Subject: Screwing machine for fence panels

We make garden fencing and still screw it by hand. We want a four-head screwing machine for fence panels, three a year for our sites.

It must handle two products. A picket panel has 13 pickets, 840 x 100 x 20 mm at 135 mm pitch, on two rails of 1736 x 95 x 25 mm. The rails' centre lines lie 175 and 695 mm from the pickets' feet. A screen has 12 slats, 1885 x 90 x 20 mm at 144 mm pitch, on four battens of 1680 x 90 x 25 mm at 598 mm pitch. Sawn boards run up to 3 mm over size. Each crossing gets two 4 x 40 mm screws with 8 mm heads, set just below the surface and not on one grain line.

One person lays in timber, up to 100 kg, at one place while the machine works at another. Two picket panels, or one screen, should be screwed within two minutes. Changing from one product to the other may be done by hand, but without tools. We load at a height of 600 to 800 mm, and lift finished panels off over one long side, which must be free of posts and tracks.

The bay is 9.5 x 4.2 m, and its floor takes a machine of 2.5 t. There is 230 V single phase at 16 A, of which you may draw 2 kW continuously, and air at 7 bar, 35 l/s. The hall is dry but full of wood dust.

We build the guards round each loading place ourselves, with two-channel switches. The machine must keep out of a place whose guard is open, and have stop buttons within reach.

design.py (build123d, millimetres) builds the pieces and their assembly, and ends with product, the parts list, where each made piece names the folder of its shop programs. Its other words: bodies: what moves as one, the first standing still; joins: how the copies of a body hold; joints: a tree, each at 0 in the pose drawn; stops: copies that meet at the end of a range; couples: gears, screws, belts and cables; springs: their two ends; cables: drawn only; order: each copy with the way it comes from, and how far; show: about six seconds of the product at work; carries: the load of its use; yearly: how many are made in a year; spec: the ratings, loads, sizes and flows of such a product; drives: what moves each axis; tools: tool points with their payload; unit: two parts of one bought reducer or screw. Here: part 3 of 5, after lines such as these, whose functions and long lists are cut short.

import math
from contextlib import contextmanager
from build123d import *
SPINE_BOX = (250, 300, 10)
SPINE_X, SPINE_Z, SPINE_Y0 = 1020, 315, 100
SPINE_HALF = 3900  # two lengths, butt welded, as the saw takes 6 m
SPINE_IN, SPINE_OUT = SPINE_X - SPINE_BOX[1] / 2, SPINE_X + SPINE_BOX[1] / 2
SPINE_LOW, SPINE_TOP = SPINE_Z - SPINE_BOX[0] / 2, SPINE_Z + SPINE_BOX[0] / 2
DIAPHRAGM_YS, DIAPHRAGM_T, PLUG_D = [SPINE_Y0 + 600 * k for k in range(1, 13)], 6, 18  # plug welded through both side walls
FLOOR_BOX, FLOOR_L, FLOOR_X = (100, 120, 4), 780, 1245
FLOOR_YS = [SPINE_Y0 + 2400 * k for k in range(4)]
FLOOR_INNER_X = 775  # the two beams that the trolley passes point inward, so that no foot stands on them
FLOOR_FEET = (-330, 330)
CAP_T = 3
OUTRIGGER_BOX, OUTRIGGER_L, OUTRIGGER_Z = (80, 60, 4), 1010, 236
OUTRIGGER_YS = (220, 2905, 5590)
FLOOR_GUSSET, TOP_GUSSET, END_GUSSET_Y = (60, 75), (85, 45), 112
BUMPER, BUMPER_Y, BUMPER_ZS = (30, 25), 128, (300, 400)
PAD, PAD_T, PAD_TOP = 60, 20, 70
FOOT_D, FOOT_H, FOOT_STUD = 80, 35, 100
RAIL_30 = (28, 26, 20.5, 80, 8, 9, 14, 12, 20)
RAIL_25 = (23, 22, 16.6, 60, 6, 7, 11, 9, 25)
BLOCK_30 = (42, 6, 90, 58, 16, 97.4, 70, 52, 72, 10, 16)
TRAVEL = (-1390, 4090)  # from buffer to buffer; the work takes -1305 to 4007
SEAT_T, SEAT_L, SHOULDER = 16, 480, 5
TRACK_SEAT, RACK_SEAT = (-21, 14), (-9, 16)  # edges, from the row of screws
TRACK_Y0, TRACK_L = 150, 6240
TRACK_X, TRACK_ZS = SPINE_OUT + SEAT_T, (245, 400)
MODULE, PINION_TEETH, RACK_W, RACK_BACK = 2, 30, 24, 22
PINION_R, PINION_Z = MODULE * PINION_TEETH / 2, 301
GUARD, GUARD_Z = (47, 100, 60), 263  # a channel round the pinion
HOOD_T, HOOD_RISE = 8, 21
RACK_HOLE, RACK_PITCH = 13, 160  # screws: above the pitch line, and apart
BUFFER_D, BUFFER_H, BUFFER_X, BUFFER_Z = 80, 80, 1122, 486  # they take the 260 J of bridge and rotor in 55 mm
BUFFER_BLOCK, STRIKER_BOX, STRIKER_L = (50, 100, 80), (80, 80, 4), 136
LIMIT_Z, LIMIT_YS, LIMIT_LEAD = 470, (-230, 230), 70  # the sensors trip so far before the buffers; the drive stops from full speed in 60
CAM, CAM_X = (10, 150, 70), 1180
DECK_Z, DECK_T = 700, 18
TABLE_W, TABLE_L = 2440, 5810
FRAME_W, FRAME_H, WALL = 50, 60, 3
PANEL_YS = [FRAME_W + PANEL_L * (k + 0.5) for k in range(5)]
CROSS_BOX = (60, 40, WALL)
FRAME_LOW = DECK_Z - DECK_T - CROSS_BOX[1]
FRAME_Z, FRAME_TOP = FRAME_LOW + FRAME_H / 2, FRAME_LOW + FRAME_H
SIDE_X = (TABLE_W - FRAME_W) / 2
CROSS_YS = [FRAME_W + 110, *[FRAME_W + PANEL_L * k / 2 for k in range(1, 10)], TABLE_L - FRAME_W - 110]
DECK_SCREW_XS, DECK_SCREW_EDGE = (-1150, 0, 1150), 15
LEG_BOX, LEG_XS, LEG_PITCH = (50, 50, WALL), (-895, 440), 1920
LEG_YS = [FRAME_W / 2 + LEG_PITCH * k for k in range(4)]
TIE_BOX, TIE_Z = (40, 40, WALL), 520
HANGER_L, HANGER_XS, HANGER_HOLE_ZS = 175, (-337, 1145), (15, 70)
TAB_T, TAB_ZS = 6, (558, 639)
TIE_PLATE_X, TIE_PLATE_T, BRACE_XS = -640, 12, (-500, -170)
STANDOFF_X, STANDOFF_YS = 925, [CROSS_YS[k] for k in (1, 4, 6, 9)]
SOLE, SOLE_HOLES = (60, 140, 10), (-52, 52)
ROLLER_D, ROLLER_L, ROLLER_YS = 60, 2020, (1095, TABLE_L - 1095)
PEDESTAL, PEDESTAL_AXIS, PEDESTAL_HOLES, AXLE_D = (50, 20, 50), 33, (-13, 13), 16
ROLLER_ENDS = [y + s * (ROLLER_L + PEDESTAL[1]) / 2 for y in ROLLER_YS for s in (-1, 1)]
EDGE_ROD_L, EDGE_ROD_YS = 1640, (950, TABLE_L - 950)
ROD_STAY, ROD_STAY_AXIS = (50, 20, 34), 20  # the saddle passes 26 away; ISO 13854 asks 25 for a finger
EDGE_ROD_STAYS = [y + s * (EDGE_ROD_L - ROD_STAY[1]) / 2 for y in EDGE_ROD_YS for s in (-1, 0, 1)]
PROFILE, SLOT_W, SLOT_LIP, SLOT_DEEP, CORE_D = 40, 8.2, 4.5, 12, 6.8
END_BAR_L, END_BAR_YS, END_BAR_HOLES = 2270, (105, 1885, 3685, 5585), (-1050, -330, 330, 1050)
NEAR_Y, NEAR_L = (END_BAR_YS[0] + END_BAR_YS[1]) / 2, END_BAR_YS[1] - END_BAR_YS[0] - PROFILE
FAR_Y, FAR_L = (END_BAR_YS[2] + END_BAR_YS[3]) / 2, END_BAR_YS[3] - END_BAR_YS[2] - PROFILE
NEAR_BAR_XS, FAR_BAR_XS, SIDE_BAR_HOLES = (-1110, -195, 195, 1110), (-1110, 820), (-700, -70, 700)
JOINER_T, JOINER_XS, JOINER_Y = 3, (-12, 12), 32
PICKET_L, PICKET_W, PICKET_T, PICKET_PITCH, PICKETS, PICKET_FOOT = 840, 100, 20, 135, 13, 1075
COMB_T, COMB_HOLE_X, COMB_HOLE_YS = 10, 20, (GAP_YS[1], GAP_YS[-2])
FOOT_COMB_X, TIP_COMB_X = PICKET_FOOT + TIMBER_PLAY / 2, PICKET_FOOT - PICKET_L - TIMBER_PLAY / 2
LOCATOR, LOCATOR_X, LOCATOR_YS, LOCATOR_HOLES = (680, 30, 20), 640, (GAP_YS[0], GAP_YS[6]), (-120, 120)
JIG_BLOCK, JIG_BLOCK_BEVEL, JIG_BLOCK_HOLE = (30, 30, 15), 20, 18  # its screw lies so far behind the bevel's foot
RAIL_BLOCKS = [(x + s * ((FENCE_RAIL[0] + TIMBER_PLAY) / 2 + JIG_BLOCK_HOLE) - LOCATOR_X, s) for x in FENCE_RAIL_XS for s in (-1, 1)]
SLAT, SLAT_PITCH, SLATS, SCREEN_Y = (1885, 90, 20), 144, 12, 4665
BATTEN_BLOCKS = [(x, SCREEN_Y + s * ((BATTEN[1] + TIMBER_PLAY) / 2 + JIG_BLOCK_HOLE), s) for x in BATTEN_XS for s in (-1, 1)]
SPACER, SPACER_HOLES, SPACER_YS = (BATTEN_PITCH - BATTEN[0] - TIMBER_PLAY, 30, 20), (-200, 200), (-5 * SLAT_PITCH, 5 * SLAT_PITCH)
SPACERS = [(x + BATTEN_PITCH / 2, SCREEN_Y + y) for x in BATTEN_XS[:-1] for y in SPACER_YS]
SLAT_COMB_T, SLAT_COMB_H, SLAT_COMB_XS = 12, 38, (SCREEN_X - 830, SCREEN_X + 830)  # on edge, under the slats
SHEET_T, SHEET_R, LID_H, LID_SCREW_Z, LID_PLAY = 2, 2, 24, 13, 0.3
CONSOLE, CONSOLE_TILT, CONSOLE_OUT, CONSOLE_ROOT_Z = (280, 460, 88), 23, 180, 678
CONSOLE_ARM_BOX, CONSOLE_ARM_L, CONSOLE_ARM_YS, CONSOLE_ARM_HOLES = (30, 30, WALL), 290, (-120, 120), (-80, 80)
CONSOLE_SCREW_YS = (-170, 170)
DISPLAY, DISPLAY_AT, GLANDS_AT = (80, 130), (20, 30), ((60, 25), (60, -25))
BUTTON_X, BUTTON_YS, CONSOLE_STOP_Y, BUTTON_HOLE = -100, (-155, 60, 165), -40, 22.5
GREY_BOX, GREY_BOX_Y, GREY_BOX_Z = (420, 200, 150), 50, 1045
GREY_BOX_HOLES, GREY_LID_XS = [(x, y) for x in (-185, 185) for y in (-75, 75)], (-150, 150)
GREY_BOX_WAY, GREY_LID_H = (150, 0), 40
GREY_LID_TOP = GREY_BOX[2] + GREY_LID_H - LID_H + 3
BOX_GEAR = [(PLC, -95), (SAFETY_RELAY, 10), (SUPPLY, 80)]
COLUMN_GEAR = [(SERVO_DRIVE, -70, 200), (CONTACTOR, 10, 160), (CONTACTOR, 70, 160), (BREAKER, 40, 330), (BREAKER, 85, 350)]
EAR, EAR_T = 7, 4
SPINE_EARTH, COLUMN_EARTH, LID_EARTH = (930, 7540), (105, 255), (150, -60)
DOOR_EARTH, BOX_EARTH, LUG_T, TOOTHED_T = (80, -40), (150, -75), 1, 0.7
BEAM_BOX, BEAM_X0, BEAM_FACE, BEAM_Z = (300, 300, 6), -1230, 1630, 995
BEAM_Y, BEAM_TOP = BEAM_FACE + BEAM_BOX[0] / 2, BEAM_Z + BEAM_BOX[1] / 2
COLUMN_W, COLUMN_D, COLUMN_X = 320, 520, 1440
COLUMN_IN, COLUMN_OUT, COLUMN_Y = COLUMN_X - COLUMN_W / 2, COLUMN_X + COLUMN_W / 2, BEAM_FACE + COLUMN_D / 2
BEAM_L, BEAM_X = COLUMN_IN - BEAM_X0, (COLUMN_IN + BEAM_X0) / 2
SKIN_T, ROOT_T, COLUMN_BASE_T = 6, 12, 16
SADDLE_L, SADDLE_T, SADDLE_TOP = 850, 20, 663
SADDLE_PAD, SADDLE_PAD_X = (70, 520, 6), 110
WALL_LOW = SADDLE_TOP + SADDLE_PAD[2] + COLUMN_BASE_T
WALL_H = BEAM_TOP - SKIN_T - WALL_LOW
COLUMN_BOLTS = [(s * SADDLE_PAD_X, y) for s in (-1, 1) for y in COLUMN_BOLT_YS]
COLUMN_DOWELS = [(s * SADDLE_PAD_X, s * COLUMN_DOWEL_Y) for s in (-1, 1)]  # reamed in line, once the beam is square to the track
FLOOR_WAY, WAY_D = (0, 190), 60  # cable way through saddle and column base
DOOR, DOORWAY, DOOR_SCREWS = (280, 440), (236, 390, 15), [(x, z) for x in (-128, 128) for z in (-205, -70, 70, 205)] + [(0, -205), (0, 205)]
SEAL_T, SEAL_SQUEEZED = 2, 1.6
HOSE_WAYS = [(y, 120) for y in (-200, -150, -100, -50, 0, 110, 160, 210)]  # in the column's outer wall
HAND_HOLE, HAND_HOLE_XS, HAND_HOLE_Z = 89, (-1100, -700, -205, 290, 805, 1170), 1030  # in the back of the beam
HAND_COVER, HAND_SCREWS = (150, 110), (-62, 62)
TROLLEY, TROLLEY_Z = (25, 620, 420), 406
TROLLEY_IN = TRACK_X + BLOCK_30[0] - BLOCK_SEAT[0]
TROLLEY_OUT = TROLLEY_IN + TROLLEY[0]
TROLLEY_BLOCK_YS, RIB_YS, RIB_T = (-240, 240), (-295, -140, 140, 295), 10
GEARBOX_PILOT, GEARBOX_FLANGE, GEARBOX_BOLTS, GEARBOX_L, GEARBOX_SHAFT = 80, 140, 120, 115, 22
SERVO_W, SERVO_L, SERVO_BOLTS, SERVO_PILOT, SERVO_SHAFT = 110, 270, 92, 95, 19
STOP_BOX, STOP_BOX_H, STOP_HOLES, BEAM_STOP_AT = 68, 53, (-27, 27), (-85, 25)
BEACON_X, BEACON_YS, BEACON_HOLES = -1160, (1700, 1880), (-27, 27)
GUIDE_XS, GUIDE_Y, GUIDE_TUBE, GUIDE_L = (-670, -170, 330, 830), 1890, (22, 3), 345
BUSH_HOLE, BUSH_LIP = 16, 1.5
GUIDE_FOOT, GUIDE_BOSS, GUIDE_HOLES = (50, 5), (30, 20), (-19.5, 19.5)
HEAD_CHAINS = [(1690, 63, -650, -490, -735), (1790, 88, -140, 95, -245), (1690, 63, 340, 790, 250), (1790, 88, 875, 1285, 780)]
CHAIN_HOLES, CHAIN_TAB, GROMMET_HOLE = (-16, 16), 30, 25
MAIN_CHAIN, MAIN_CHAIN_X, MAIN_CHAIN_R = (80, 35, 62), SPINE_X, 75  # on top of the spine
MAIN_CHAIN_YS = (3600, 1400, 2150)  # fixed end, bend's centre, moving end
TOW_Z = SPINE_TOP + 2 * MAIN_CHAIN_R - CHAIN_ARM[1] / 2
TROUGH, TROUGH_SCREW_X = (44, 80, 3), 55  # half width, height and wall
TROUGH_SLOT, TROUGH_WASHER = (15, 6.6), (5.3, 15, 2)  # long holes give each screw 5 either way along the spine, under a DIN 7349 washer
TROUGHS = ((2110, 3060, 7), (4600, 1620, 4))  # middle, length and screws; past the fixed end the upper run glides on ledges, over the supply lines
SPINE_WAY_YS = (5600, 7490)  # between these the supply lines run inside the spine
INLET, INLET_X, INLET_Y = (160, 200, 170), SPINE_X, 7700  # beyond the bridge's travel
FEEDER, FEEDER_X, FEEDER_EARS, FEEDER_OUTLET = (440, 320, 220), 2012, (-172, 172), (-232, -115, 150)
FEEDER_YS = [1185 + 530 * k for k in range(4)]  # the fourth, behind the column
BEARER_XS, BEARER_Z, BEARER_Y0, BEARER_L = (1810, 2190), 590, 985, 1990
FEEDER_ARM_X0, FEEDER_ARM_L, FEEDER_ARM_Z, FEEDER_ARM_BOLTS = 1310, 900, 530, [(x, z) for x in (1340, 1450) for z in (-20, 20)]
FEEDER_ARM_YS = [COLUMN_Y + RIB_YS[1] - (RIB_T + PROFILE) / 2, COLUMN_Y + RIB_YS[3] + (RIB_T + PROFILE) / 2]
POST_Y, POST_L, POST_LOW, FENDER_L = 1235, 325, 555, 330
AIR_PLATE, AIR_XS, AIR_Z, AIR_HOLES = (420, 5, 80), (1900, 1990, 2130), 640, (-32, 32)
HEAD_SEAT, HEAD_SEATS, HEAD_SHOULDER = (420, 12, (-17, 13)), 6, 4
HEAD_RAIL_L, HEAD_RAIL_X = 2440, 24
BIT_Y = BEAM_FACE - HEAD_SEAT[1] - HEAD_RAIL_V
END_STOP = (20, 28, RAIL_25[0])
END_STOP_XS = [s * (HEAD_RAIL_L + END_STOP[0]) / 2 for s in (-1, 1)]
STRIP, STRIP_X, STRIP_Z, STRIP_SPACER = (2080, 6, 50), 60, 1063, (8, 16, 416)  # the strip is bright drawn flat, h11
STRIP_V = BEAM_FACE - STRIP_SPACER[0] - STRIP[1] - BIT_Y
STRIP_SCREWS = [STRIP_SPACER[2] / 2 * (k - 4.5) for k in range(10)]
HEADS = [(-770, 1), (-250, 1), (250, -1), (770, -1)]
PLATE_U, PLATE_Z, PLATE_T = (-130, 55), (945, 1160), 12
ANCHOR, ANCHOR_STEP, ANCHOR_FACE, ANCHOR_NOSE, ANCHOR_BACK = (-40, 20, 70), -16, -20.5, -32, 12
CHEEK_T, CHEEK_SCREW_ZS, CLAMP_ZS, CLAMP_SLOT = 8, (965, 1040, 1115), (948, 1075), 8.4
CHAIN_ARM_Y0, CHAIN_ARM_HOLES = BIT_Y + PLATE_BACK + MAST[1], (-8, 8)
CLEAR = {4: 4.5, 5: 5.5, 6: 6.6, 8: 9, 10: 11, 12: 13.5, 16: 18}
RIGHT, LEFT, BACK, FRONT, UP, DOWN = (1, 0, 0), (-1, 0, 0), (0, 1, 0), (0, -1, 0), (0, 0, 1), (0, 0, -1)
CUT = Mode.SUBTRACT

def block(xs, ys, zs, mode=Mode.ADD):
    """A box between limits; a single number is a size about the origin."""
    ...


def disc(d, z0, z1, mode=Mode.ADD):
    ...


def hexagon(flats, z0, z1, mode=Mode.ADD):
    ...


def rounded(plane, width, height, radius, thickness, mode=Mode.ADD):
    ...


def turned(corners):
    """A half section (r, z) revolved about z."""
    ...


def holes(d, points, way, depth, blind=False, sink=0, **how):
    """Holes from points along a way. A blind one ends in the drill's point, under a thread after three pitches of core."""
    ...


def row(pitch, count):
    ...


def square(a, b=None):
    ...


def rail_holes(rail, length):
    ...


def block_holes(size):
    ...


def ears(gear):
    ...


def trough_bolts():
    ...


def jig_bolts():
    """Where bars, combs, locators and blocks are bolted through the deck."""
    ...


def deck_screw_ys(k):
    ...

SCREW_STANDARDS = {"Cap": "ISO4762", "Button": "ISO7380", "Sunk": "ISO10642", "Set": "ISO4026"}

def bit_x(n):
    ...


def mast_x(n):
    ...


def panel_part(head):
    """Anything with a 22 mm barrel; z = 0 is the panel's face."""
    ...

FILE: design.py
def make_stop_button():
    return panel_part([(14.5, 0), (14.5, 11), (10, 11), (10, 20), (20, 22), (20, 33), (14, 39)])


def make_push_button():
    return panel_part([(14.5, 0), (14.5, 9), (11.5, 10), (11, 13)])


def make_isolator():
    return panel_part([(24, 0), (24, 5), (15, 5), (13, 28)])


def make_gland():
    with BuildPart() as gland:
        disc(22, -10, 24)
        hexagon(27, 0, 6)
        disc(10, -10, 24, CUT)
    return gland.part


def make_display():
    with BuildPart() as display:
        rounded(Plane.XY.offset(1.5), *DISPLAY, 3, 3)
        rounded(Plane.XY.offset(-15), DISPLAY[0] - 10, DISPLAY[1] - 10, 2, 30)
    return display.part


def make_display_clamp():
    with BuildPart() as clamp:
        block(*DISPLAY, (-SHEET_T - 8, -SHEET_T))
        rounded(Plane.XY, DISPLAY[0] - 10, DISPLAY[1] - 10, 2, 30, CUT)
    return clamp.part


def make_beacon_base():
    with BuildPart() as base:
        disc(44, 0, 14)
        rounded(Plane.XY.offset(2), 66, 14, 6, 4)
        disc(BUSH_HOLE + 5, 0, BUSH_LIP, CUT)
        holes(CLEAR[4], [(x, 0, 0) for x in BEACON_HOLES], UP, 4)
    return base.part


def make_beacon_lens():
    with BuildPart() as lens:
        turned([(0, 14), (22, 14), (20, 56), (17, 62), (10, 65), (0, 65)])
    return lens.part


# ---------------------------------------------------------------- the timber in the jigs
def make_picket():
    half = PICKET_W / 2
    with BuildPart() as picket:
        with BuildSketch():
            with BuildLine():
                Polyline((PICKET_L, 6), (PICKET_L, 0), (0, 0), (0, half), (210, half))
                Spline((210, half), (435, 27), (660, half), tangents=((1, 0), (1, 0)))
                Line((660, half), (730, half))
                Spline((730, half), (760, 32), (792, 40), (PICKET_L, 6))
            make_face()
            mirror(about=Plane.XZ)
        extrude(amount=PICKET_T)
    return picket.part


def make_board(size):
    with BuildPart() as board:
        block(size[0], size[1], (0, size[2]))
    return board.part


# ---------------------------------------------------------------- layout, in the order of assembly
PLACES, BODIES, JOINS, STEPS, SCREWS = {}, {"table": []}, [], [[]], {}
JOINTS, STOPS, DRIVES, SPRINGS, CABLES = [], [], [], [], []


def facing(point, way, x_dir=None):
    """A place whose z axis points that way."""
    return Plane(Vector(point), x_dir=x_dir, z_dir=way).location


def put(piece, places, body, way=UP, travel=150, along=False, path=None, **joins):
    """Places copies on a body as one step, or along with the last step. Each keyword joins them to the copies that it lists."""
    names = []
    for place in places if isinstance(places, list) else [places]:
        PLACES.setdefault(piece, []).append(place if isinstance(place, Location) else Pos(*place))
        names.append(f"{piece}-{len(PLACES[piece])}")
    BODIES.setdefault(body, []).extend(names)
    JOINS.extend([name, other, kind] for kind, others in joins.items() for other in others for name in names)
    if along:
        STEPS[-1][-1]["put"].extend(names)
    elif path:
        STEPS[-1].append({"put": list(names), "path": path})
    else:
        STEPS[-1].append({"put": list(names), "from": [round(c, 4) for c in way], "travel": round(travel)} if STEPS[-1] else {"put": list(names)})
    return names


def screws(kind, m, length, points, body, way):
    """Screws whose heads face that way."""
    piece = f"{kind} screw M{m}x{length}"
    SCREWS[piece] = {"bought": f"{SCREW_STANDARDS[kind]} M{m}x{length}"}
    return put(piece, [facing(p, way) for p in points], body, way, length + 15)


@contextmanager
def group(name, way, travel):
    STEPS.append([])
    yield
    steps = STEPS.pop()
    STEPS[-1] += [{"group": name, "steps": steps}, {"put": ["@" + name], "from": [round(c, 4) for c in way], "travel": round(travel)}]


def joint(name, kind, on, moves, at, axis, **more):
    JOINTS.append({"name": name, "type": kind, "on": on, "moves": moves, "at": list(at), "axis": list(axis), **more})


def feet(spots):
    for x, y in spots:
        with group(f"foot at {x:.0f}, {y:.0f}", DOWN, 80):
            put("Levelling foot", (x, y, 0), "table")
            put("Foot nut", (x, y, PAD_TOP - PAD_T - 8), "table", UP, FOOT_STUD)


def rivet_nuts(m, points, body, way, holder):
    put(f"Rivet nut M{m}", [facing(p, way) for p in points], body, way, 25, stake=[holder])  # pulled up with a setting tool, not peened


def earth_lug(point, body, way):
    """A toothed washer bites into a spot that is masked bare, and the lug lies on it. Gives the point where the screw or nut bears."""
    put("Toothed washer", facing(point, way), body, way, 30)
    put("Earth lug", facing(Vector(point) + Vector(way) * TOOTHED_T, way, BACK if way[0] else RIGHT), body, way, 30)
    return Vector(point) + Vector(way) * (LUG_T + TOOTHED_T)


def earth_stud(point, body, way):
    screws("Cap", 6, 10, [earth_lug(point, body, way)], body, way)


def lay_base():
    on, pad_z, stands = "table", PAD_TOP - PAD_T / 2, []
    near = put("Near spine", (SPINE_X, SPINE_Y0 + SPINE_HALF / 2, SPINE_Z), on)
    far = put("Far spine", (SPINE_X, SPINE_Y0 + 1.5 * SPINE_HALF, SPINE_Z), on, BACK, weld=near)

    def spine_at(y):
        return near if y < SPINE_Y0 + SPINE_HALF else far

    def buffer_y(s, end):
        return COLUMN_Y + end + s * (STRIKER_BOX[0] / 2 + BUFFER_H)

    for half, way in ((near, FRONT), (far, BACK)):
        put("Diaphragm", [(SPINE_X, y, SPINE_Z) for y in DIAPHRAGM_YS if spine_at(y) == half], on, way, SPINE_HALF, weld=half)
    for x, y in zip((FLOOR_X, FLOOR_INNER_X, FLOOR_INNER_X, FLOOR_X), FLOOR_YS):
        beam = put("Floor beam", (x, y, SPINE_LOW - FLOOR_BOX[1] / 2), on, DOWN, 60, weld=spine_at(y))
        for s in (-1, 1):
            put("Floor beam cap", (x + s * (FLOOR_L + CAP_T) / 2, y, SPINE_LOW - FLOOR_BOX[1] / 2), on, (s, 0, 0), 50, weld=beam)
        put("Foot pad", [(x + dx, y, pad_z) for dx in FLOOR_FEET], on, DOWN, 40, weld=beam)
        stands += [(x + dx, y) for dx in FLOOR_FEET]
    put("Floor gusset", (SPINE_OUT, END_GUSSET_Y, SPINE_LOW), on, FRONT, 50, weld=near + ["Floor beam-1"])
    put("Top gusset", Pos(SPINE_OUT - 2 * SPINE_BOX[2], END_GUSSET_Y, SPINE_TOP) * Rot(0, 0, 180), on, weld=near)
    for y in OUTRIGGER_YS:
        tip, half = SPINE_IN - OUTRIGGER_L, OUTRIGGER_BOX[1] / 2
        arm = put("Outrigger", (SPINE_IN - OUTRIGGER_L / 2, y, OUTRIGGER_Z), on, LEFT, weld=spine_at(y))
        put("Outrigger gusset", (SPINE_IN, y, OUTRIGGER_Z + half), on, UP, 250, weld=arm + spine_at(y))
        put("Outrigger cap", (tip - CAP_T / 2, y, OUTRIGGER_Z), on, LEFT, 50, weld=arm)
        post = put("Outrigger post", (tip + 45, y, (OUTRIGGER_Z - half + PAD_TOP) / 2), on, DOWN, 40, weld=arm)
        put("Foot pad", (tip + 45, y, pad_z), on, DOWN, 40, weld=post)
        stands.append((tip + 45, y))
    rack_z, middle = PINION_Z + PINION_R, TRACK_Y0 + TRACK_L / 2
    seats = []
    for y in row(SEAT_L, TRACK_L // SEAT_L):
        put("Rack seat", (SPINE_OUT, middle + y, rack_z + RACK_HOLE), on, RIGHT, 60, weld=spine_at(middle + y))
        seats += put("Track seat", [(SPINE_OUT, middle + y, z) for z in TRACK_ZS], on, RIGHT, 60, weld=spine_at(middle + y))
    for s, end, limit, seat in zip((-1, 1), TRAVEL, LIMIT_YS, (seats[1], seats[-1])):
        put("Limit cam", (CAM_X, COLUMN_Y + end + limit + s * (CAM[1] / 2 - LIMIT_LEAD), TRACK_ZS[1] + TRACK_SEAT[1]), on, weld=[seat])
        put("Buffer block", Pos(BUFFER_X, buffer_y(s, end), SPINE_TOP) * Rot(0, 0, 90 - 90 * s), on, weld=spine_at(buffer_y(s, end)))
    feet(stands)
    put("Track rail", [facing((TRACK_X, middle, z), RIGHT, BACK) for z in TRACK_ZS], on, RIGHT)
    screws("Cap", 8, 25, [(TRACK_X + RAIL_30[1] - RAIL_30[7], middle + y, z) for z in TRACK_ZS for y in rail_holes(RAIL_30, TRACK_L)], on, RIGHT)
    put("Rack", (TRACK_X, middle, rack_z), on, RIGHT)
    screws("Cap", 6, 30, [(TRACK_X + RACK_W - 7, middle + y, rack_z + RACK_HOLE) for y in row(RACK_PITCH, TRACK_L // RACK_PITCH)], on, RIGHT)
    put("Track block", [facing((TRACK_X, COLUMN_Y + y, z), RIGHT, BACK) for y in TROLLEY_BLOCK_YS for z in TRACK_ZS], "bridge", BACK, 4900)
    put("Bumper", [facing((SPINE_OUT, BUMPER_Y, z), RIGHT) for z in BUMPER_ZS], on, RIGHT, 40)
    put("Spine grommet", [(SPINE_X, y, SPINE_TOP) for y in SPINE_WAY_YS], on, UP, 30, snap=far)
    for s, end in zip((-1, 1), TRAVEL):
        buffer = put("Buffer", facing((BUFFER_X, buffer_y(s, end), BUFFER_Z), (0, -s, 0)), on, (0, -s, 0), 60)
        STOPS.append({"joint": "travel", "at": end, "between": ["Striker-1", *buffer]})
    for piece, (y, _, _) in zip(("Chain trough", "Glide trough"), TROUGHS):
        put(piece, [Pos(MAIN_CHAIN_X, y, SPINE_TOP) * Rot(0, 0, turn) for turn in (0, 180)], on)
    put("Trough washer", [(x, y, SPINE_TOP + TROUGH[2]) for x, y in trough_bolts()], on, UP, 100)
    screws("Cap", 5, 12, [(x, y, SPINE_TOP + TROUGH[2] + TROUGH_WASHER[2]) for x, y in trough_bolts()], on, UP)


def lay_table():
    on, middle, leg_z = "table", TABLE_L / 2, (FRAME_LOW + PAD_TOP) / 2
    with group("table frame", UP, 700):
        front = put("End member", (0, FRAME_W / 2, FRAME_Z), on)
        sides = put("Left member", (-SIDE_X, middle, FRAME_Z), on, weld=front) + put("Right member", (SIDE_X, middle, FRAME_Z), on, weld=front)
        back = put("End member", Pos(0, TABLE_L - FRAME_W / 2, FRAME_Z) * Rot(0, 0, 180), on, weld=sides)
        for member, sy in ((front, -1), (back, 1)):
            for sx in (-1, 1):
                mitre = Pos(sx * SIDE_X, middle + sy * (middle - FRAME_W / 2), FRAME_Z) * Rot(0, 0, math.degrees(math.atan2(sy, sx)))
                put("Corner cap", mitre * Pos(CAP_T / 2, 0, 0), on, (0, sy, 0), 80, weld=member)
        crosses = put("Cross member", [(0, y, FRAME_LOW + CROSS_BOX[1] / 2) for y in CROSS_YS], on, weld=sides)
        legs = []
        for x in LEG_XS:
            bearers = [put("Long bearer", (x, (a + b) / 2, FRAME_LOW - LEG_BOX[0] / 2), on, DOWN, weld=[c for c, y in zip(crosses, CROSS_YS) if a < y < b])[0] for a, b in zip(LEG_YS, LEG_YS[1:])]
            holders = front + bearers + back
            legs.append([put("Leg", (x, y, leg_z), on, DOWN, weld=holders[k:k + 2])[0] for k, y in enumerate(LEG_YS)])
        ties = [put("Leg tie", (sum(LEG_XS) / 2, y + (1 if y < middle else -1) * (LEG_BOX[1] + TIE_BOX[0]) / 2, TIE_Z), on, DOWN, 500, weld=pair) for y, pair in zip(LEG_YS, zip(*legs))]
        for x, names in zip(LEG_XS, legs):
            for y, leg in zip(LEG_YS, names):
                put("Foot pad", (x, y, PAD_TOP - PAD_T / 2), on, DOWN, 40, weld=[leg])
        hangers = put("Hanger", [(x, FRAME_W / 2, FRAME_LOW - HANGER_L / 2) for x in HANGER_XS], on, FRONT, weld=front)
        put("Corner tab", [(HANGER_XS[1] + LEG_BOX[0] / 2, 0, z) for z in TAB_ZS], on, RIGHT, weld=hangers[1:])
        put("Tie plate", (TIE_PLATE_X, FRAME_W - TIE_PLATE_T / 2, TIE_Z), on, FRONT, weld=ties[0] + front)
        put("Tie brace", [(x, FRAME_W + TIE_PLATE_T / 2, TIE_Z + TIE_BOX[1] / 2) for x in BRACE_XS], on, UP, 200, weld=ties[0] + front)
        put("Tie shoe", (HANGER_XS[0], FRAME_W + 12, TIE_Z - TIE_BOX[1] / 2), on, DOWN, weld=ties[0])
        for y in STANDOFF_YS:
            standoff = put("Standoff", (STANDOFF_X, y, (FRAME_LOW + SPINE_TOP + SOLE[2]) / 2), on, DOWN, weld=[crosses[CROSS_YS.index(y)]])
            put("Standoff sole", (STANDOFF_X, y, SPINE_TOP + SOLE[2] / 2), on, DOWN, weld=standoff)
        put("Console arm", [CONSOLE_ROOT * Pos(0, y, 0) for y in CONSOLE_ARM_YS], on, LEFT, weld=sides[:1])
        feet([(x, y) for x in LEG_XS for y in LEG_YS])
    screws("Cap", 8, 20, [(STANDOFF_X, y + dy, SPINE_TOP + SOLE[2]) for y in STANDOFF_YS for dy in SOLE_HOLES], on, UP)

def lay_trolley():
    on = "bridge"
    with group("trolley", RIGHT, 500):
        trolley = put("Trolley plate", (TROLLEY_IN + TROLLEY[0] / 2, COLUMN_Y, TROLLEY_Z), on)
        ribs = put("Trolley rib", [(TROLLEY_OUT, COLUMN_Y + y, TROLLEY_Z) for y in RIB_YS], on, RIGHT, weld=trolley)
        saddle = put("Saddle", (COLUMN_X, COLUMN_Y, SADDLE_TOP - SADDLE_T / 2), on, weld=ribs)
        put("Saddle pad", [Pos(COLUMN_X + s * SADDLE_PAD_X, COLUMN_Y, SADDLE_TOP) * Rot(0, 0, 90 - 90 * s) for s in (-1, 1)], on, weld=saddle)
        put("Pinion guard", (TROLLEY_IN - GUARD[0] / 2, COLUMN_Y, GUARD_Z), on, LEFT, weld=trolley)
        put("Pinion hood", (TROLLEY_IN - HOOD_T / 2, COLUMN_Y, GUARD_Z + GUARD[2]), on, LEFT, weld=trolley)
        put("Striker", (TROLLEY_IN - STRIKER_L / 2, COLUMN_Y, BUFFER_Z), on, LEFT, weld=trolley)
        put("Tow arm", Pos(TROLLEY_IN, MAIN_CHAIN_YS[2], TOW_Z) * Rot(0, 0, 90), on, LEFT)
        screws("Cap", 5, 35, [(TROLLEY_OUT, MAIN_CHAIN_YS[2] + y, TOW_Z) for y in CHAIN_ARM_HOLES], on, RIGHT)
        for piece in ("Limit sensor", "Sensor nut"):
            put(piece, [facing((TROLLEY_OUT, COLUMN_Y + y, LIMIT_Z), RIGHT) for y in LIMIT_YS], on, RIGHT, 80)
    screws("Cap", 10, 35, [(TROLLEY_OUT, COLUMN_Y + y + a, z + b) for y in TROLLEY_BLOCK_YS for z in TRACK_ZS for a, b in block_holes(BLOCK_30)], on, RIGHT)
    centre = (TROLLEY_OUT, COLUMN_Y, PINION_Z)
    drive = facing(centre, RIGHT, BACK)
    with group("travel drive", RIGHT, 450):
        put("Gearbox", drive, on)
        put("Gearbox output", drive, "pinion", along=True)
        sleeve = put("Gearbox input", drive, "rotor", along=True)
        put("Pinion key", drive * Pos(0, GEARBOX_SHAFT / 2 - 0.5, -36), "pinion", UP, 60)
        put("Pinion", drive, "pinion", LEFT, 60)
        screws("Set", 6, 8, [(TROLLEY_OUT - 25, COLUMN_Y, PINION_Z + GEARBOX_SHAFT / 2 + 10.5)], "pinion", UP)
        put("Servo", drive * Pos(0, 0, GEARBOX_L), on, RIGHT, 60)
        put("Servo rotor", drive * Pos(0, 0, GEARBOX_L), "rotor", along=True, clamp=sleeve)
        screws("Cap", 8, 20, [(TROLLEY_OUT + GEARBOX_L + 8, COLUMN_Y + y, PINION_Z + z) for y, z in square(SERVO_BOLTS)], on, RIGHT)
    screws("Cap", 8, 25, [(TROLLEY_OUT + 12, COLUMN_Y + y, PINION_Z + z) for y, z in square(GEARBOX_BOLTS)], on, RIGHT)
    joint("travel", "slide", "table", on, (TROLLEY_IN, COLUMN_Y, TRACK_ZS[1]), BACK, range=TRAVEL)
    joint("pinion", "hinge", on, "pinion", centre, RIGHT)
    joint("rotor", "hinge", on, "rotor", centre, RIGHT)
    # 4.8 N m x 10 x 0.95 on a pitch radius of 30, and three times that at the peak; the bridge has 7 times the inertia of the rotor
    DRIVES.append({"joint": "travel", "by": ["Servo-1", "Servo rotor-1"], "rated": 1500, "peak": 4500, "speed": 900, "brake": True})

    chain = Pos(MAIN_CHAIN_X, MAIN_CHAIN_YS[1], SPINE_TOP) * Rot(0, 0, -90)
    for piece, body, y, z in (("Main chain lower", "table", MAIN_CHAIN_YS[0], 0), ("Main chain upper", on, MAIN_CHAIN_YS[2], 2 * MAIN_CHAIN_R)):
        put(piece, chain, body, FRONT, y + 100)
        screws("Cap", 5, 12, [(MAIN_CHAIN_X + x, y, SPINE_TOP + z + 4) for x in CHAIN_HOLES], body, UP)
    earth_stud((*SPINE_EARTH, SPINE_TOP), "table", UP)
    put("Inlet box", (INLET_X, INLET_Y, SPINE_TOP), "table", UP, 300)
    put("Isolator", (INLET_X, INLET_Y, SPINE_TOP + INLET[2]), "table", along=True)
    screws("Cap", 4, 12, [(INLET_X, INLET_Y + y, SPINE_TOP + EAR_T) for y in ears(INLET)], "table", UP)


def lay_jigs():
    on, bar_z = "table", DECK_Z + PROFILE / 2
    screw_ys = [y for k in range(len(PANEL_YS)) for y in deck_screw_ys(k)]
    for k, cross in enumerate(CROSS_YS):
        rivet_nuts(6, [(x, y, DECK_Z - DECK_T) for y in screw_ys if abs(y - cross) < CROSS_BOX[0] for x in DECK_SCREW_XS], on, UP, f"Cross member-{k + 1}")
    for letter, y in zip("ABCDE", PANEL_YS):
        put(f"Deck panel {letter}", (0, y, DECK_Z), on)
    screws("Sunk", 6, 30, [(x, y, DECK_Z) for y in screw_ys for x in DECK_SCREW_XS], on, UP)
    put("Near jig bar", [(x, NEAR_Y, bar_z) for x in NEAR_BAR_XS], on)
    put("Far jig bar", [(x, FAR_Y, bar_z) for x in FAR_BAR_XS], on)
    corners = []
    for y, xs, s in zip(END_BAR_YS, (NEAR_BAR_XS, NEAR_BAR_XS, FAR_BAR_XS, FAR_BAR_XS), (1, -1, 1, -1)):
        places = [Pos(x, y, DECK_Z + PROFILE) * Rot(0, 0, 90 - 90 * s) for x in xs]
        put("Slot nut M6", [place * Pos(0, JOINER_Y, 0) * Rot(0, 0, 90) for place in places], on, (0, -s, 0), 40)
        put("Jig end bar", (0, y, bar_z), on)
        put("Slot nut M6", [place * Pos(x, 0, 0) for place in places for x in JOINER_XS], on, LEFT, END_BAR_L + 30)
        corners += places
    put("Joining plate", [place * Pos(0, 0, JOINER_T / 2) for place in corners], on)
    screws("Button", 6, 12, [(place * Pos(x, y, JOINER_T)).position for place in corners for x, y in (*[(x, 0) for x in JOINER_XS], (0, JOINER_Y))], on, UP)
    put("Foot comb", [Pos(s * FOOT_COMB_X, NEAR_Y, DECK_Z + COMB_T / 2) * Rot(0, 0, 90 + 90 * s) for s in (-1, 1)], on)
    put("Tip comb", [Pos(s * TIP_COMB_X, NEAR_Y, DECK_Z + COMB_T / 2) * Rot(0, 0, 90 - 90 * s) for s in (-1, 1)], on)
    places = [Pos(s * LOCATOR_X, NEAR_Y + y, DECK_Z + LOCATOR[2] / 2) * Rot(0, 0, 90 - 90 * s) for s in (-1, 1) for y in LOCATOR_YS]
    put("Rail locator", places, on)
    put("Jig block", [place * Pos(x, 0, LOCATOR[2] / 2) * Rot(0, 0, 90 - 90 * s) for place in places for x, s in RAIL_BLOCKS], on)
    screws("Sunk", 6, 30, [(place * Pos(x, 0, LOCATOR[2] / 2 + JIG_BLOCK[2])).position for place in places for x, _ in RAIL_BLOCKS], on, UP)
    put("Batten spacer", [(x, y, DECK_Z + SPACER[2] / 2) for x, y in SPACERS], on)
    put("Slat comb", [(x, SCREEN_Y, DECK_Z) for x in SLAT_COMB_XS], on)
    put("Jig block", [Pos(x, y, DECK_Z) * Rot(0, 0, 90 * s) for x, y, s in BATTEN_BLOCKS], on)
    bars, combs, locators, blocks = jig_bolts()
    screws("Cap", 6, 55, [(x, y, DECK_Z + PROFILE - SLOT_DEEP) for x, y in bars], on, UP)
    screws("Button", 6, 35, [(x, y, DECK_Z + COMB_T) for x, y in combs], on, UP)
    screws("Button", 6, 45, [(x, y, DECK_Z + LOCATOR[2]) for x, y in locators], on, UP)
    screws("Sunk", 6, 40, [(x, y, DECK_Z + JIG_BLOCK[2]) for x, y in blocks], on, UP)
    put("Flange nut", [facing((x, y, DECK_Z - DECK_T), DOWN) for x, y in bars + combs + locators + blocks], on, DOWN, 48)


def beside_axle(places, height):
    return [(place * Pos(x, 0, height)).position for place in places for x in PEDESTAL_HOLES]


def pedestals(places, source):
    rivet_nuts(6, beside_axle(places, 0), "table", UP, "Left member-1")
    put("Pedestal", places, "table", source, 60)
    screws("Cap", 6, 65, beside_axle(places, PEDESTAL[2]), "table", UP)


def lock(places, way, axis, length):
    screws("Set", 5, length, [(place * Pos(0, 0, axis + AXLE_D / 2 + length)).position for place in places], "table", way)


def lay_rollers():
    on = "table"
    for k, y in enumerate(ROLLER_YS):
        ends, axis = [Pos(-SIDE_X, end, FRAME_TOP) for end in ROLLER_ENDS[2 * k:2 * k + 2]], (-SIDE_X, y, FRAME_TOP + PEDESTAL_AXIS)
        pedestals(ends[:1], UP)
        put("Roller axle", facing(axis, BACK), on, BACK, 60)
        put("Edge roller", facing(axis, BACK), f"roller {k + 1}", along=True)
        pedestals(ends[1:], BACK)
        lock(ends, UP, PEDESTAL_AXIS, 8)
        joint(f"roller {k + 1}", "hinge", on, f"roller {k + 1}", axis, BACK)


def lay_edge_rods():
    stays = [Pos(TABLE_W / 2, y, FRAME_Z) * Rot(0, 90, 0) for y in EDGE_ROD_STAYS]
    rivet_nuts(6, beside_axle(stays, 0), "table", RIGHT, "Right member-1")
    put("Rod stay", stays, "table", RIGHT, 60)
    screws("Sunk", 6, 50, beside_axle(stays, ROD_STAY[2]), "table", RIGHT)
    for y, way in zip(EDGE_ROD_YS, (FRONT, BACK)):
        put("Edge rod", (TABLE_W / 2 + ROD_STAY_AXIS, y, FRAME_Z), "table", way, EDGE_ROD_L + 50)
    lock(stays, RIGHT, ROD_STAY_AXIS, 6)


CONSOLE_ROOT = Pos(-TABLE_W / 2, TABLE_L / 2, CONSOLE_ROOT_Z) * Rot(0, -CONSOLE_TILT, 0)
CONSOLE_PLANE = Plane(CONSOLE_ROOT * Pos(-CONSOLE_OUT, 0, CONSOLE_ARM_BOX[1] / 2))


def lay_console():
    on, floor, at, up, side = "table", CONSOLE_PLANE.location, CONSOLE_PLANE.from_local_coords, CONSOLE_PLANE.z_dir, CONSOLE_PLANE.x_dir
    face = CONSOLE[2]
    for k, y in enumerate(CONSOLE_ARM_YS):
        rivet_nuts(6, [at((x, y, 0)) for x in CONSOLE_ARM_HOLES], on, up, f"Console arm-{k + 1}")
    with group("console floor", up, 150):
        put("Console floor", floor, on)
        for s in (-1, 1):
            rivet_nuts(4, [at((s * (CONSOLE[0] / 2 - SHEET_T - LID_PLAY), y, LID_SCREW_Z)) for y in CONSOLE_SCREW_YS], on, side * s, "Console floor-1")
    screws("Cap", 6, 16, [at((x, y, SHEET_T)) for x in CONSOLE_ARM_HOLES for y in CONSOLE_ARM_YS], on, up)
    put("Gland", [facing(at((x, y, 0)), -up) for x, y in GLANDS_AT], on, -up, 50)
    put("Panel nut", [floor * Pos(x, y, SHEET_T) for x, y in GLANDS_AT], on, up, 40)
    with group("console", up, 150):
        put("Console case", floor * Pos(0, 0, face) * Rot(180, 0, 0), on)
        display = put("Display", floor * Pos(*DISPLAY_AT, face), on, up, 50)
        put("Display clamp", floor * Pos(*DISPLAY_AT, face), on, -up, 100, clamp=display)
        for piece, y in zip(("Reset button", "Start button", "Mode switch", "Console stop"), (*BUTTON_YS, CONSOLE_STOP_Y)):
            put(piece, floor * Pos(BUTTON_X, y, face), on, up, 50)
        put("Panel nut", [floor * Pos(BUTTON_X, y, face - SHEET_T - 5) for y in (*BUTTON_YS, CONSOLE_STOP_Y)], on, -up, 100)
    for s in (-1, 1):
        screws("Button", 4, 12, [at((s * CONSOLE[0] / 2, y, LID_SCREW_Z)) for y in CONSOLE_SCREW_YS], on, side * s)


BOX_PLANE = Plane((COLUMN_OUT, COLUMN_Y + GREY_BOX_Y, GREY_BOX_Z), x_dir=BACK, z_dir=RIGHT)
BULKHEAD_BACK, COLUMN_BACK = BEAM_FACE + BEAM_BOX[0], BEAM_FACE + COLUMN_D
COLUMN_STUD = Vector(COLUMN_X + COLUMN_EARTH[0], BULKHEAD_BACK, WALL_LOW + COLUMN_EARTH[1])
DOOR_STUD = Vector(COLUMN_X + DOOR_EARTH[0], COLUMN_BACK + SEAL_SQUEEZED, WALL_LOW + WALL_H / 2 + DOOR_EARTH[1])
LID_STUD = BOX_PLANE.from_local_coords((*LID_EARTH, GREY_LID_TOP - SHEET_T))
BEAM_STOP = (BEAM_X0 - SKIN_T, BEAM_Y + BEAM_STOP_AT[0], BEAM_Z + BEAM_STOP_AT[1])
POST_X = BEARER_XS[0] - PROFILE
POST_STOP = (POST_X, POST_Y - PROFILE, POST_LOW + POST_L - 38)


def stop_station(place, way):
    put("Stop base", place, "bridge", way, 60)
    put("Stop lid", place, "bridge", along=True)
    put("Stop button", place * Pos(0, 0, STOP_BOX_H), "bridge", along=True)
    screws("Cap", 4, 60, [(place * Pos(0, y, STOP_BOX_H - 2)).position for y in STOP_HOLES], "bridge", way)


def lay_bridge():
    on, rail_y = "bridge", BEAM_FACE - HEAD_SEAT[1]
    with group("column and beam", UP, 300):
        base = put("Column base", (COLUMN_X, COLUMN_Y, WALL_LOW - COLUMN_BASE_T / 2), on)
        root = put("Column root wall", (COLUMN_IN + ROOT_T / 2, COLUMN_Y, WALL_LOW), on, weld=base)
        bulkhead = put("Column bulkhead", (COLUMN_X, BULKHEAD_BACK - SKIN_T / 2, WALL_LOW), on, RIGHT, 350, weld=base + root)
        outer = put("Column outer wall", (COLUMN_OUT - SKIN_T / 2, COLUMN_Y, WALL_LOW), on, RIGHT, weld=base + bulkhead)
        front = put("Column front", (COLUMN_X, BEAM_FACE + SKIN_T / 2, WALL_LOW), on, FRONT, weld=base + root + outer)
        back = put("Column back", (COLUMN_X, COLUMN_BACK - SKIN_T / 2, WALL_LOW), on, BACK, weld=base + root + outer)
        top = put("Column top", (COLUMN_X, COLUMN_Y, BEAM_TOP - SKIN_T / 2), on, weld=root + outer + front + back)
        beam = put("Beam", (BEAM_X, BEAM_Y, BEAM_Z), on, LEFT, weld=root + front + top)
        put("Knee", (COLUMN_IN, BEAM_FACE + 18, BEAM_TOP - BEAM_BOX[1]), on, FRONT, weld=beam + root)
        put("Beam cap", (BEAM_X0 - SKIN_T / 2, BEAM_Y, BEAM_Z), on, LEFT, weld=beam)
        for x in row(HEAD_SEAT[0], HEAD_SEATS):
            put("Head rail seat", (HEAD_RAIL_X + x, BEAM_FACE, BEAM_Z), on, FRONT, weld=beam)
        for x in row(STRIP_SPACER[2], STRIP[0] // STRIP_SPACER[2]):
            put("Strip spacer", (STRIP_X + x, BEAM_FACE - STRIP_SPACER[0] / 2, STRIP_Z), on, FRONT, weld=beam)
    screws("Cap", 12, 40, [(COLUMN_X + x, COLUMN_Y + y, SADDLE_TOP - SADDLE_T) for x, y in COLUMN_BOLTS], on, DOWN)
    put("Column dowel", [(COLUMN_X + x, COLUMN_Y + y, SADDLE_TOP - SADDLE_T) for x, y in COLUMN_DOWELS], on, DOWN, 55, press=["Saddle-1"])
    put("Floor grommet", (COLUMN_X + FLOOR_WAY[0], COLUMN_Y + FLOOR_WAY[1], WALL_LOW), on, path=[[0, 0, 80], [0, 200, 0]], snap=base)
    put("Head rail", facing((HEAD_RAIL_X, rail_y, BEAM_Z), FRONT, RIGHT), on, FRONT)
    screws("Cap", 6, 20, [(HEAD_RAIL_X + x, rail_y - RAIL_25[1] + RAIL_25[7], BEAM_Z) for x in rail_holes(RAIL_25, HEAD_RAIL_L)], on, FRONT)
    put("Index strip", (STRIP_X, BIT_Y + STRIP_V + STRIP[1] / 2, STRIP_Z), on, FRONT)
    screws("Sunk", 5, 12, [(STRIP_X + x, BIT_Y + STRIP_V, STRIP_Z) for x in STRIP_SCREWS], on, FRONT)
    heads = []
    for n in range(len(HEADS)):
        STEPS.append([])
        lay_head(n)
        heads = STEPS.pop() + heads  # they run on from the free end, the fourth first
    STEPS[-1] += heads
    put("End stop", [(HEAD_RAIL_X + x, rail_y - END_STOP[1] / 2, BEAM_Z) for x in END_STOP_XS], on, FRONT)
    screws("Cap", 6, 35, [(HEAD_RAIL_X + x, rail_y - END_STOP[1], BEAM_Z) for x in END_STOP_XS], on, FRONT)

    put("Grommet", [facing((COLUMN_OUT, COLUMN_Y + y, WALL_LOW + z), RIGHT) for y, z in HOSE_WAYS], on, RIGHT, 30, snap=["Column outer wall-1"])
    for n in (0, 2, 1, 3):  # the front lane first
        lane, radius, fixed, bend, _ = HEAD_CHAINS[n]
        for half, body, x, z in (("lower", on, fixed, 0), ("upper", f"carriage {n + 1}", mast_x(n), 2 * radius)):
            put(f"Chain {'ABCD'[n]} {half}", (bend, lane, BEAM_TOP), body, BACK, 450)
            screws("Cap", 5, 12, [(x, lane + y, BEAM_TOP + z + 4) for y in CHAIN_HOLES], body, UP)
    put("Grommet", [(hole, lane, BEAM_TOP) for lane, _, _, _, hole in HEAD_CHAINS], on, UP, 30, snap=["Beam-1"])
    put("Cable bush", [(x, GUIDE_Y, BEAM_TOP) for x in GUIDE_XS] + [(BEACON_X, y, BEAM_TOP) for y in BEACON_YS], on, UP, 30)
    put("Cable bush", facing(BEAM_STOP, LEFT), on, LEFT, 30)
    put("Guide foot", [(x, GUIDE_Y, BEAM_TOP) for x in GUIDE_XS], on)
    screws("Cap", 4, 12, [(x + dx, GUIDE_Y, BEAM_TOP + GUIDE_FOOT[1]) for x in GUIDE_XS for dx in GUIDE_HOLES], on, UP)
    for x in GUIDE_XS:
        tube = put("Guide tube", (x, GUIDE_Y, BEAM_TOP + BUSH_LIP), on)
        put("Tube bush", (x, GUIDE_Y, BEAM_TOP + BUSH_LIP + GUIDE_L), on, UP, 30, press=tube)
    screws("Set", 4, 5, [(x, GUIDE_Y + GUIDE_TUBE[0] / 2 + 5, BEAM_TOP + 13) for x in GUIDE_XS], on, BACK)
    for y in BEACON_YS:
        put("Beacon base", (BEACON_X, y, BEAM_TOP), on)
        put("Beacon lens", (BEACON_X, y, BEAM_TOP), on, along=True)
    screws("Cap", 4, 12, [(BEACON_X + x, y, BEAM_TOP + 4) for y in BEACON_YS for x in BEACON_HOLES], on, UP)
    put("Hand hole cover", [(x, BULKHEAD_BACK + SHEET_T / 2, HAND_HOLE_Z) for x in HAND_HOLE_XS], on, BACK, 40)
    screws("Button", 5, 8, [(x + dx, BULKHEAD_BACK + SHEET_T, HAND_HOLE_Z) for x in HAND_HOLE_XS for dx in HAND_SCREWS], on, BACK)
    stop_station(facing(BEAM_STOP, LEFT, FRONT), LEFT)


def lay_electrics():
    on, box, at = "bridge", BOX_PLANE.location, BOX_PLANE.from_local_coords
    for piece, (gear, x, z) in zip(("Servo drive", "Contactor", "Contactor", "Breaker", "Control breaker"), COLUMN_GEAR):
        put(piece, facing((COLUMN_X + x, BULKHEAD_BACK, WALL_LOW + z), BACK, LEFT), on, BACK, 260)
    screws("Cap", 4, 12, [(COLUMN_X + x, BULKHEAD_BACK + EAR_T, WALL_LOW + z + dz) for gear, x, z in COLUMN_GEAR for dz in ears(gear)], on, BACK)
    earth_stud(COLUMN_STUD, on, BACK)
    door = Vector(COLUMN_X, COLUMN_BACK + SEAL_SQUEEZED + SHEET_T, WALL_LOW + WALL_H / 2)
    put("Door seal", (COLUMN_X, COLUMN_BACK + SEAL_T / 2, door.Z), on, BACK, 40, glue=["Column back-1"])
    with group("door", BACK, 100):
        put("Column door", door - (0, SHEET_T / 2, 0), on)
        screws("Button", 6, 12, [DOOR_STUD + (0, SHEET_T, 0)], on, BACK)
        put("Flange nut", facing(earth_lug(DOOR_STUD, on, FRONT), FRONT), on, FRONT, 30)
    screws("Button", 5, 10, [door + (x, 0, z) for x, z in DOOR_SCREWS], on, BACK)
    case, = put("Grey box", box, on, RIGHT)
    for s in (-1, 1):
        rivet_nuts(4, [at((x, s * GREY_BOX[1] / 2, GREY_BOX[2] - LID_SCREW_Z)) for x in GREY_LID_XS], on, (0, 0, s), case)
    screws("Cap", 6, 10, [at((x, y, SHEET_T)) for x, y in GREY_BOX_HOLES], on, RIGHT)
    earth_stud(at((*BOX_EARTH, SHEET_T)), on, RIGHT)
    put("Box grommet", box * Pos(*GREY_BOX_WAY, SHEET_T), on, RIGHT, 200, snap=["Column outer wall-1"])
    for piece, (gear, x) in zip(("PLC", "Safety relay", "Power supply"), BOX_GEAR):
        put(piece, box * Pos(x, 0, SHEET_T), on, RIGHT, 200)
    screws("Cap", 4, 12, [at((x, y, SHEET_T + EAR_T)) for gear, x in BOX_GEAR for y in ears(gear)], on, RIGHT)
    with group("grey box lid", RIGHT, 50):
        put("Grey box lid", box * Pos(0, 0, GREY_LID_TOP) * Rot(180, 0, 0), on)
        screws("Button", 6, 12, [LID_STUD + (SHEET_T, 0, 0)], on, RIGHT)
        put("Flange nut", facing(earth_lug(LID_STUD, on, LEFT), LEFT), on, LEFT, 30)
    for s in (-1, 1):
        screws("Button", 4, 12, [at((x, s * (GREY_BOX[1] / 2 + SHEET_T + LID_PLAY), GREY_BOX[2] - LID_SCREW_Z)) for x in GREY_LID_XS], on, (0, 0, s))


def lay_feeders():
    on, half = "bridge", PROFILE / 2
    top = BEARER_Z + half
    for y, s in zip(FEEDER_ARM_YS, (1, -1)):
        with group(f"feeder arm at {y:.0f}", RIGHT, 350):
            arm = put("Feeder arm", (FEEDER_ARM_X0 + FEEDER_ARM_L / 2, y, FEEDER_ARM_Z), on)
            put("Slot nut M8", [facing((x, y + s * half, FEEDER_ARM_Z + z), (0, s, 0), RIGHT) for x, z in FEEDER_ARM_BOLTS], on, LEFT, 180)
            put("Slot nut M8", [(x, y, BEARER_Z - half) for x in BEARER_XS], on, RIGHT, 450)
            for x, way in ((FEEDER_ARM_X0, LEFT), (FEEDER_ARM_X0 + FEEDER_ARM_L, RIGHT)):
                put("Wide profile cap", facing((x, y, FEEDER_ARM_Z), way, BACK), on, way, 30, press=arm)
        screws("Cap", 8, 20, [(x, y + s * (half + RIB_T), FEEDER_ARM_Z + z) for x, z in FEEDER_ARM_BOLTS], on, (0, s, 0))
    bearers = put("Feeder bearer", [(x, BEARER_Y0 + BEARER_L / 2, BEARER_Z) for x in BEARER_XS], on)
    ear_spots = [(x, y + dy, top) for x in BEARER_XS for y in FEEDER_YS for dy in FEEDER_EARS]
    put("Slot nut M8", [facing(p, UP, BACK) for p in ear_spots], on, FRONT, BEARER_L + 30)
    for x, bearer in zip(BEARER_XS, bearers):
        put("Profile cap", facing((x, BEARER_Y0 + BEARER_L, BEARER_Z), BACK, RIGHT), on, BACK, 30, press=[bearer])
    put("Bearer screw", [(x, y, top) for x in BEARER_XS for y in FEEDER_ARM_YS], on, UP, 65)
    with group("post", LEFT, 100):
        post = put("Feeder post", (POST_X, POST_Y, POST_LOW + POST_L / 2), on)
        put("Slot nut M8", facing((POST_X + half, POST_Y - half, BEARER_Z), RIGHT, UP), on, DOWN, 60)
        put("Slot nut M4", [facing(Vector(POST_STOP) + (0, 0, z), FRONT, UP) for z in STOP_HOLES], on, UP, 100)
        for z, way in ((POST_LOW, DOWN), (POST_LOW + POST_L, UP)):
            put("Wide profile cap", facing((POST_X, POST_Y, z), way, RIGHT), on, way, 30, press=post)
        stop_station(facing(POST_STOP, FRONT, RIGHT), FRONT)
    put("Bearer screw", facing((BEARER_XS[0] + half, POST_Y - half, BEARER_Z), RIGHT), on, RIGHT, 65)
    fender = put("Fender", (POST_X - half - FENDER_L / 2, POST_Y + half, BEARER_Z), on, FRONT)
    put("Fender screw", facing((BEARER_XS[0] + half, POST_Y + half, BEARER_Z), RIGHT), on, RIGHT, 115)
    put("Profile cap", facing((POST_X - half - FENDER_L, POST_Y + half, BEARER_Z), LEFT, FRONT), on, LEFT, 30, press=fender)
    plate_y = BEARER_Y0 - AIR_PLATE[1]
    put("Air plate", (sum(BEARER_XS) / 2, plate_y + AIR_PLATE[1] / 2, BEARER_Z), on, FRONT)
    screws("Cap", 8, 20, [(x, plate_y, BEARER_Z) for x in BEARER_XS], on, FRONT)
    for piece, x in zip(("Filter regulator", "Dump valve", "Air manifold"), AIR_XS):
        put(piece, (x, plate_y, AIR_Z), on, FRONT)
    screws("Cap", 4, 12, [(x + dx, plate_y - 4, AIR_Z) for x in AIR_XS for dx in AIR_HOLES], on, FRONT)
    for y in FEEDER_YS:
        put("Feeder", (FEEDER_X, y, top), on, RIGHT, 500)
        put("Feeder bowl", (FEEDER_X + 60, y + 28, top), on, along=True)
        for piece in ("Feeder lid", "Escapement"):
            put(piece, (FEEDER_X, y, top), on, along=True)
    screws("Cap", 8, 20, [(x, y, z + 10) for x, y, z in ear_spots], on, UP)


def set_range(n):
    """How far a head slides each way before it meets its neighbour or the end stop."""
    def inner(k):
        return HEADS[k][0] + HEADS[k][1] * ANCHOR[1]

    def outer(k):
        return bit_x(k) + HEADS[k][1] * (PLATE_U[0] - CHEEK_T)

    hand, last = HEADS[n][1], len(HEADS) - 1
    if n in (0, last):
        ends = HEAD_RAIL_X - hand * HEAD_RAIL_L / 2 - bit_x(n) - hand * PLATE_U[0], outer(n + hand) - inner(n)
    else:
        ends = inner(n - hand) - outer(n), inner(n + hand) - inner(n)
    return sorted(ends)


ELBOWS = {}
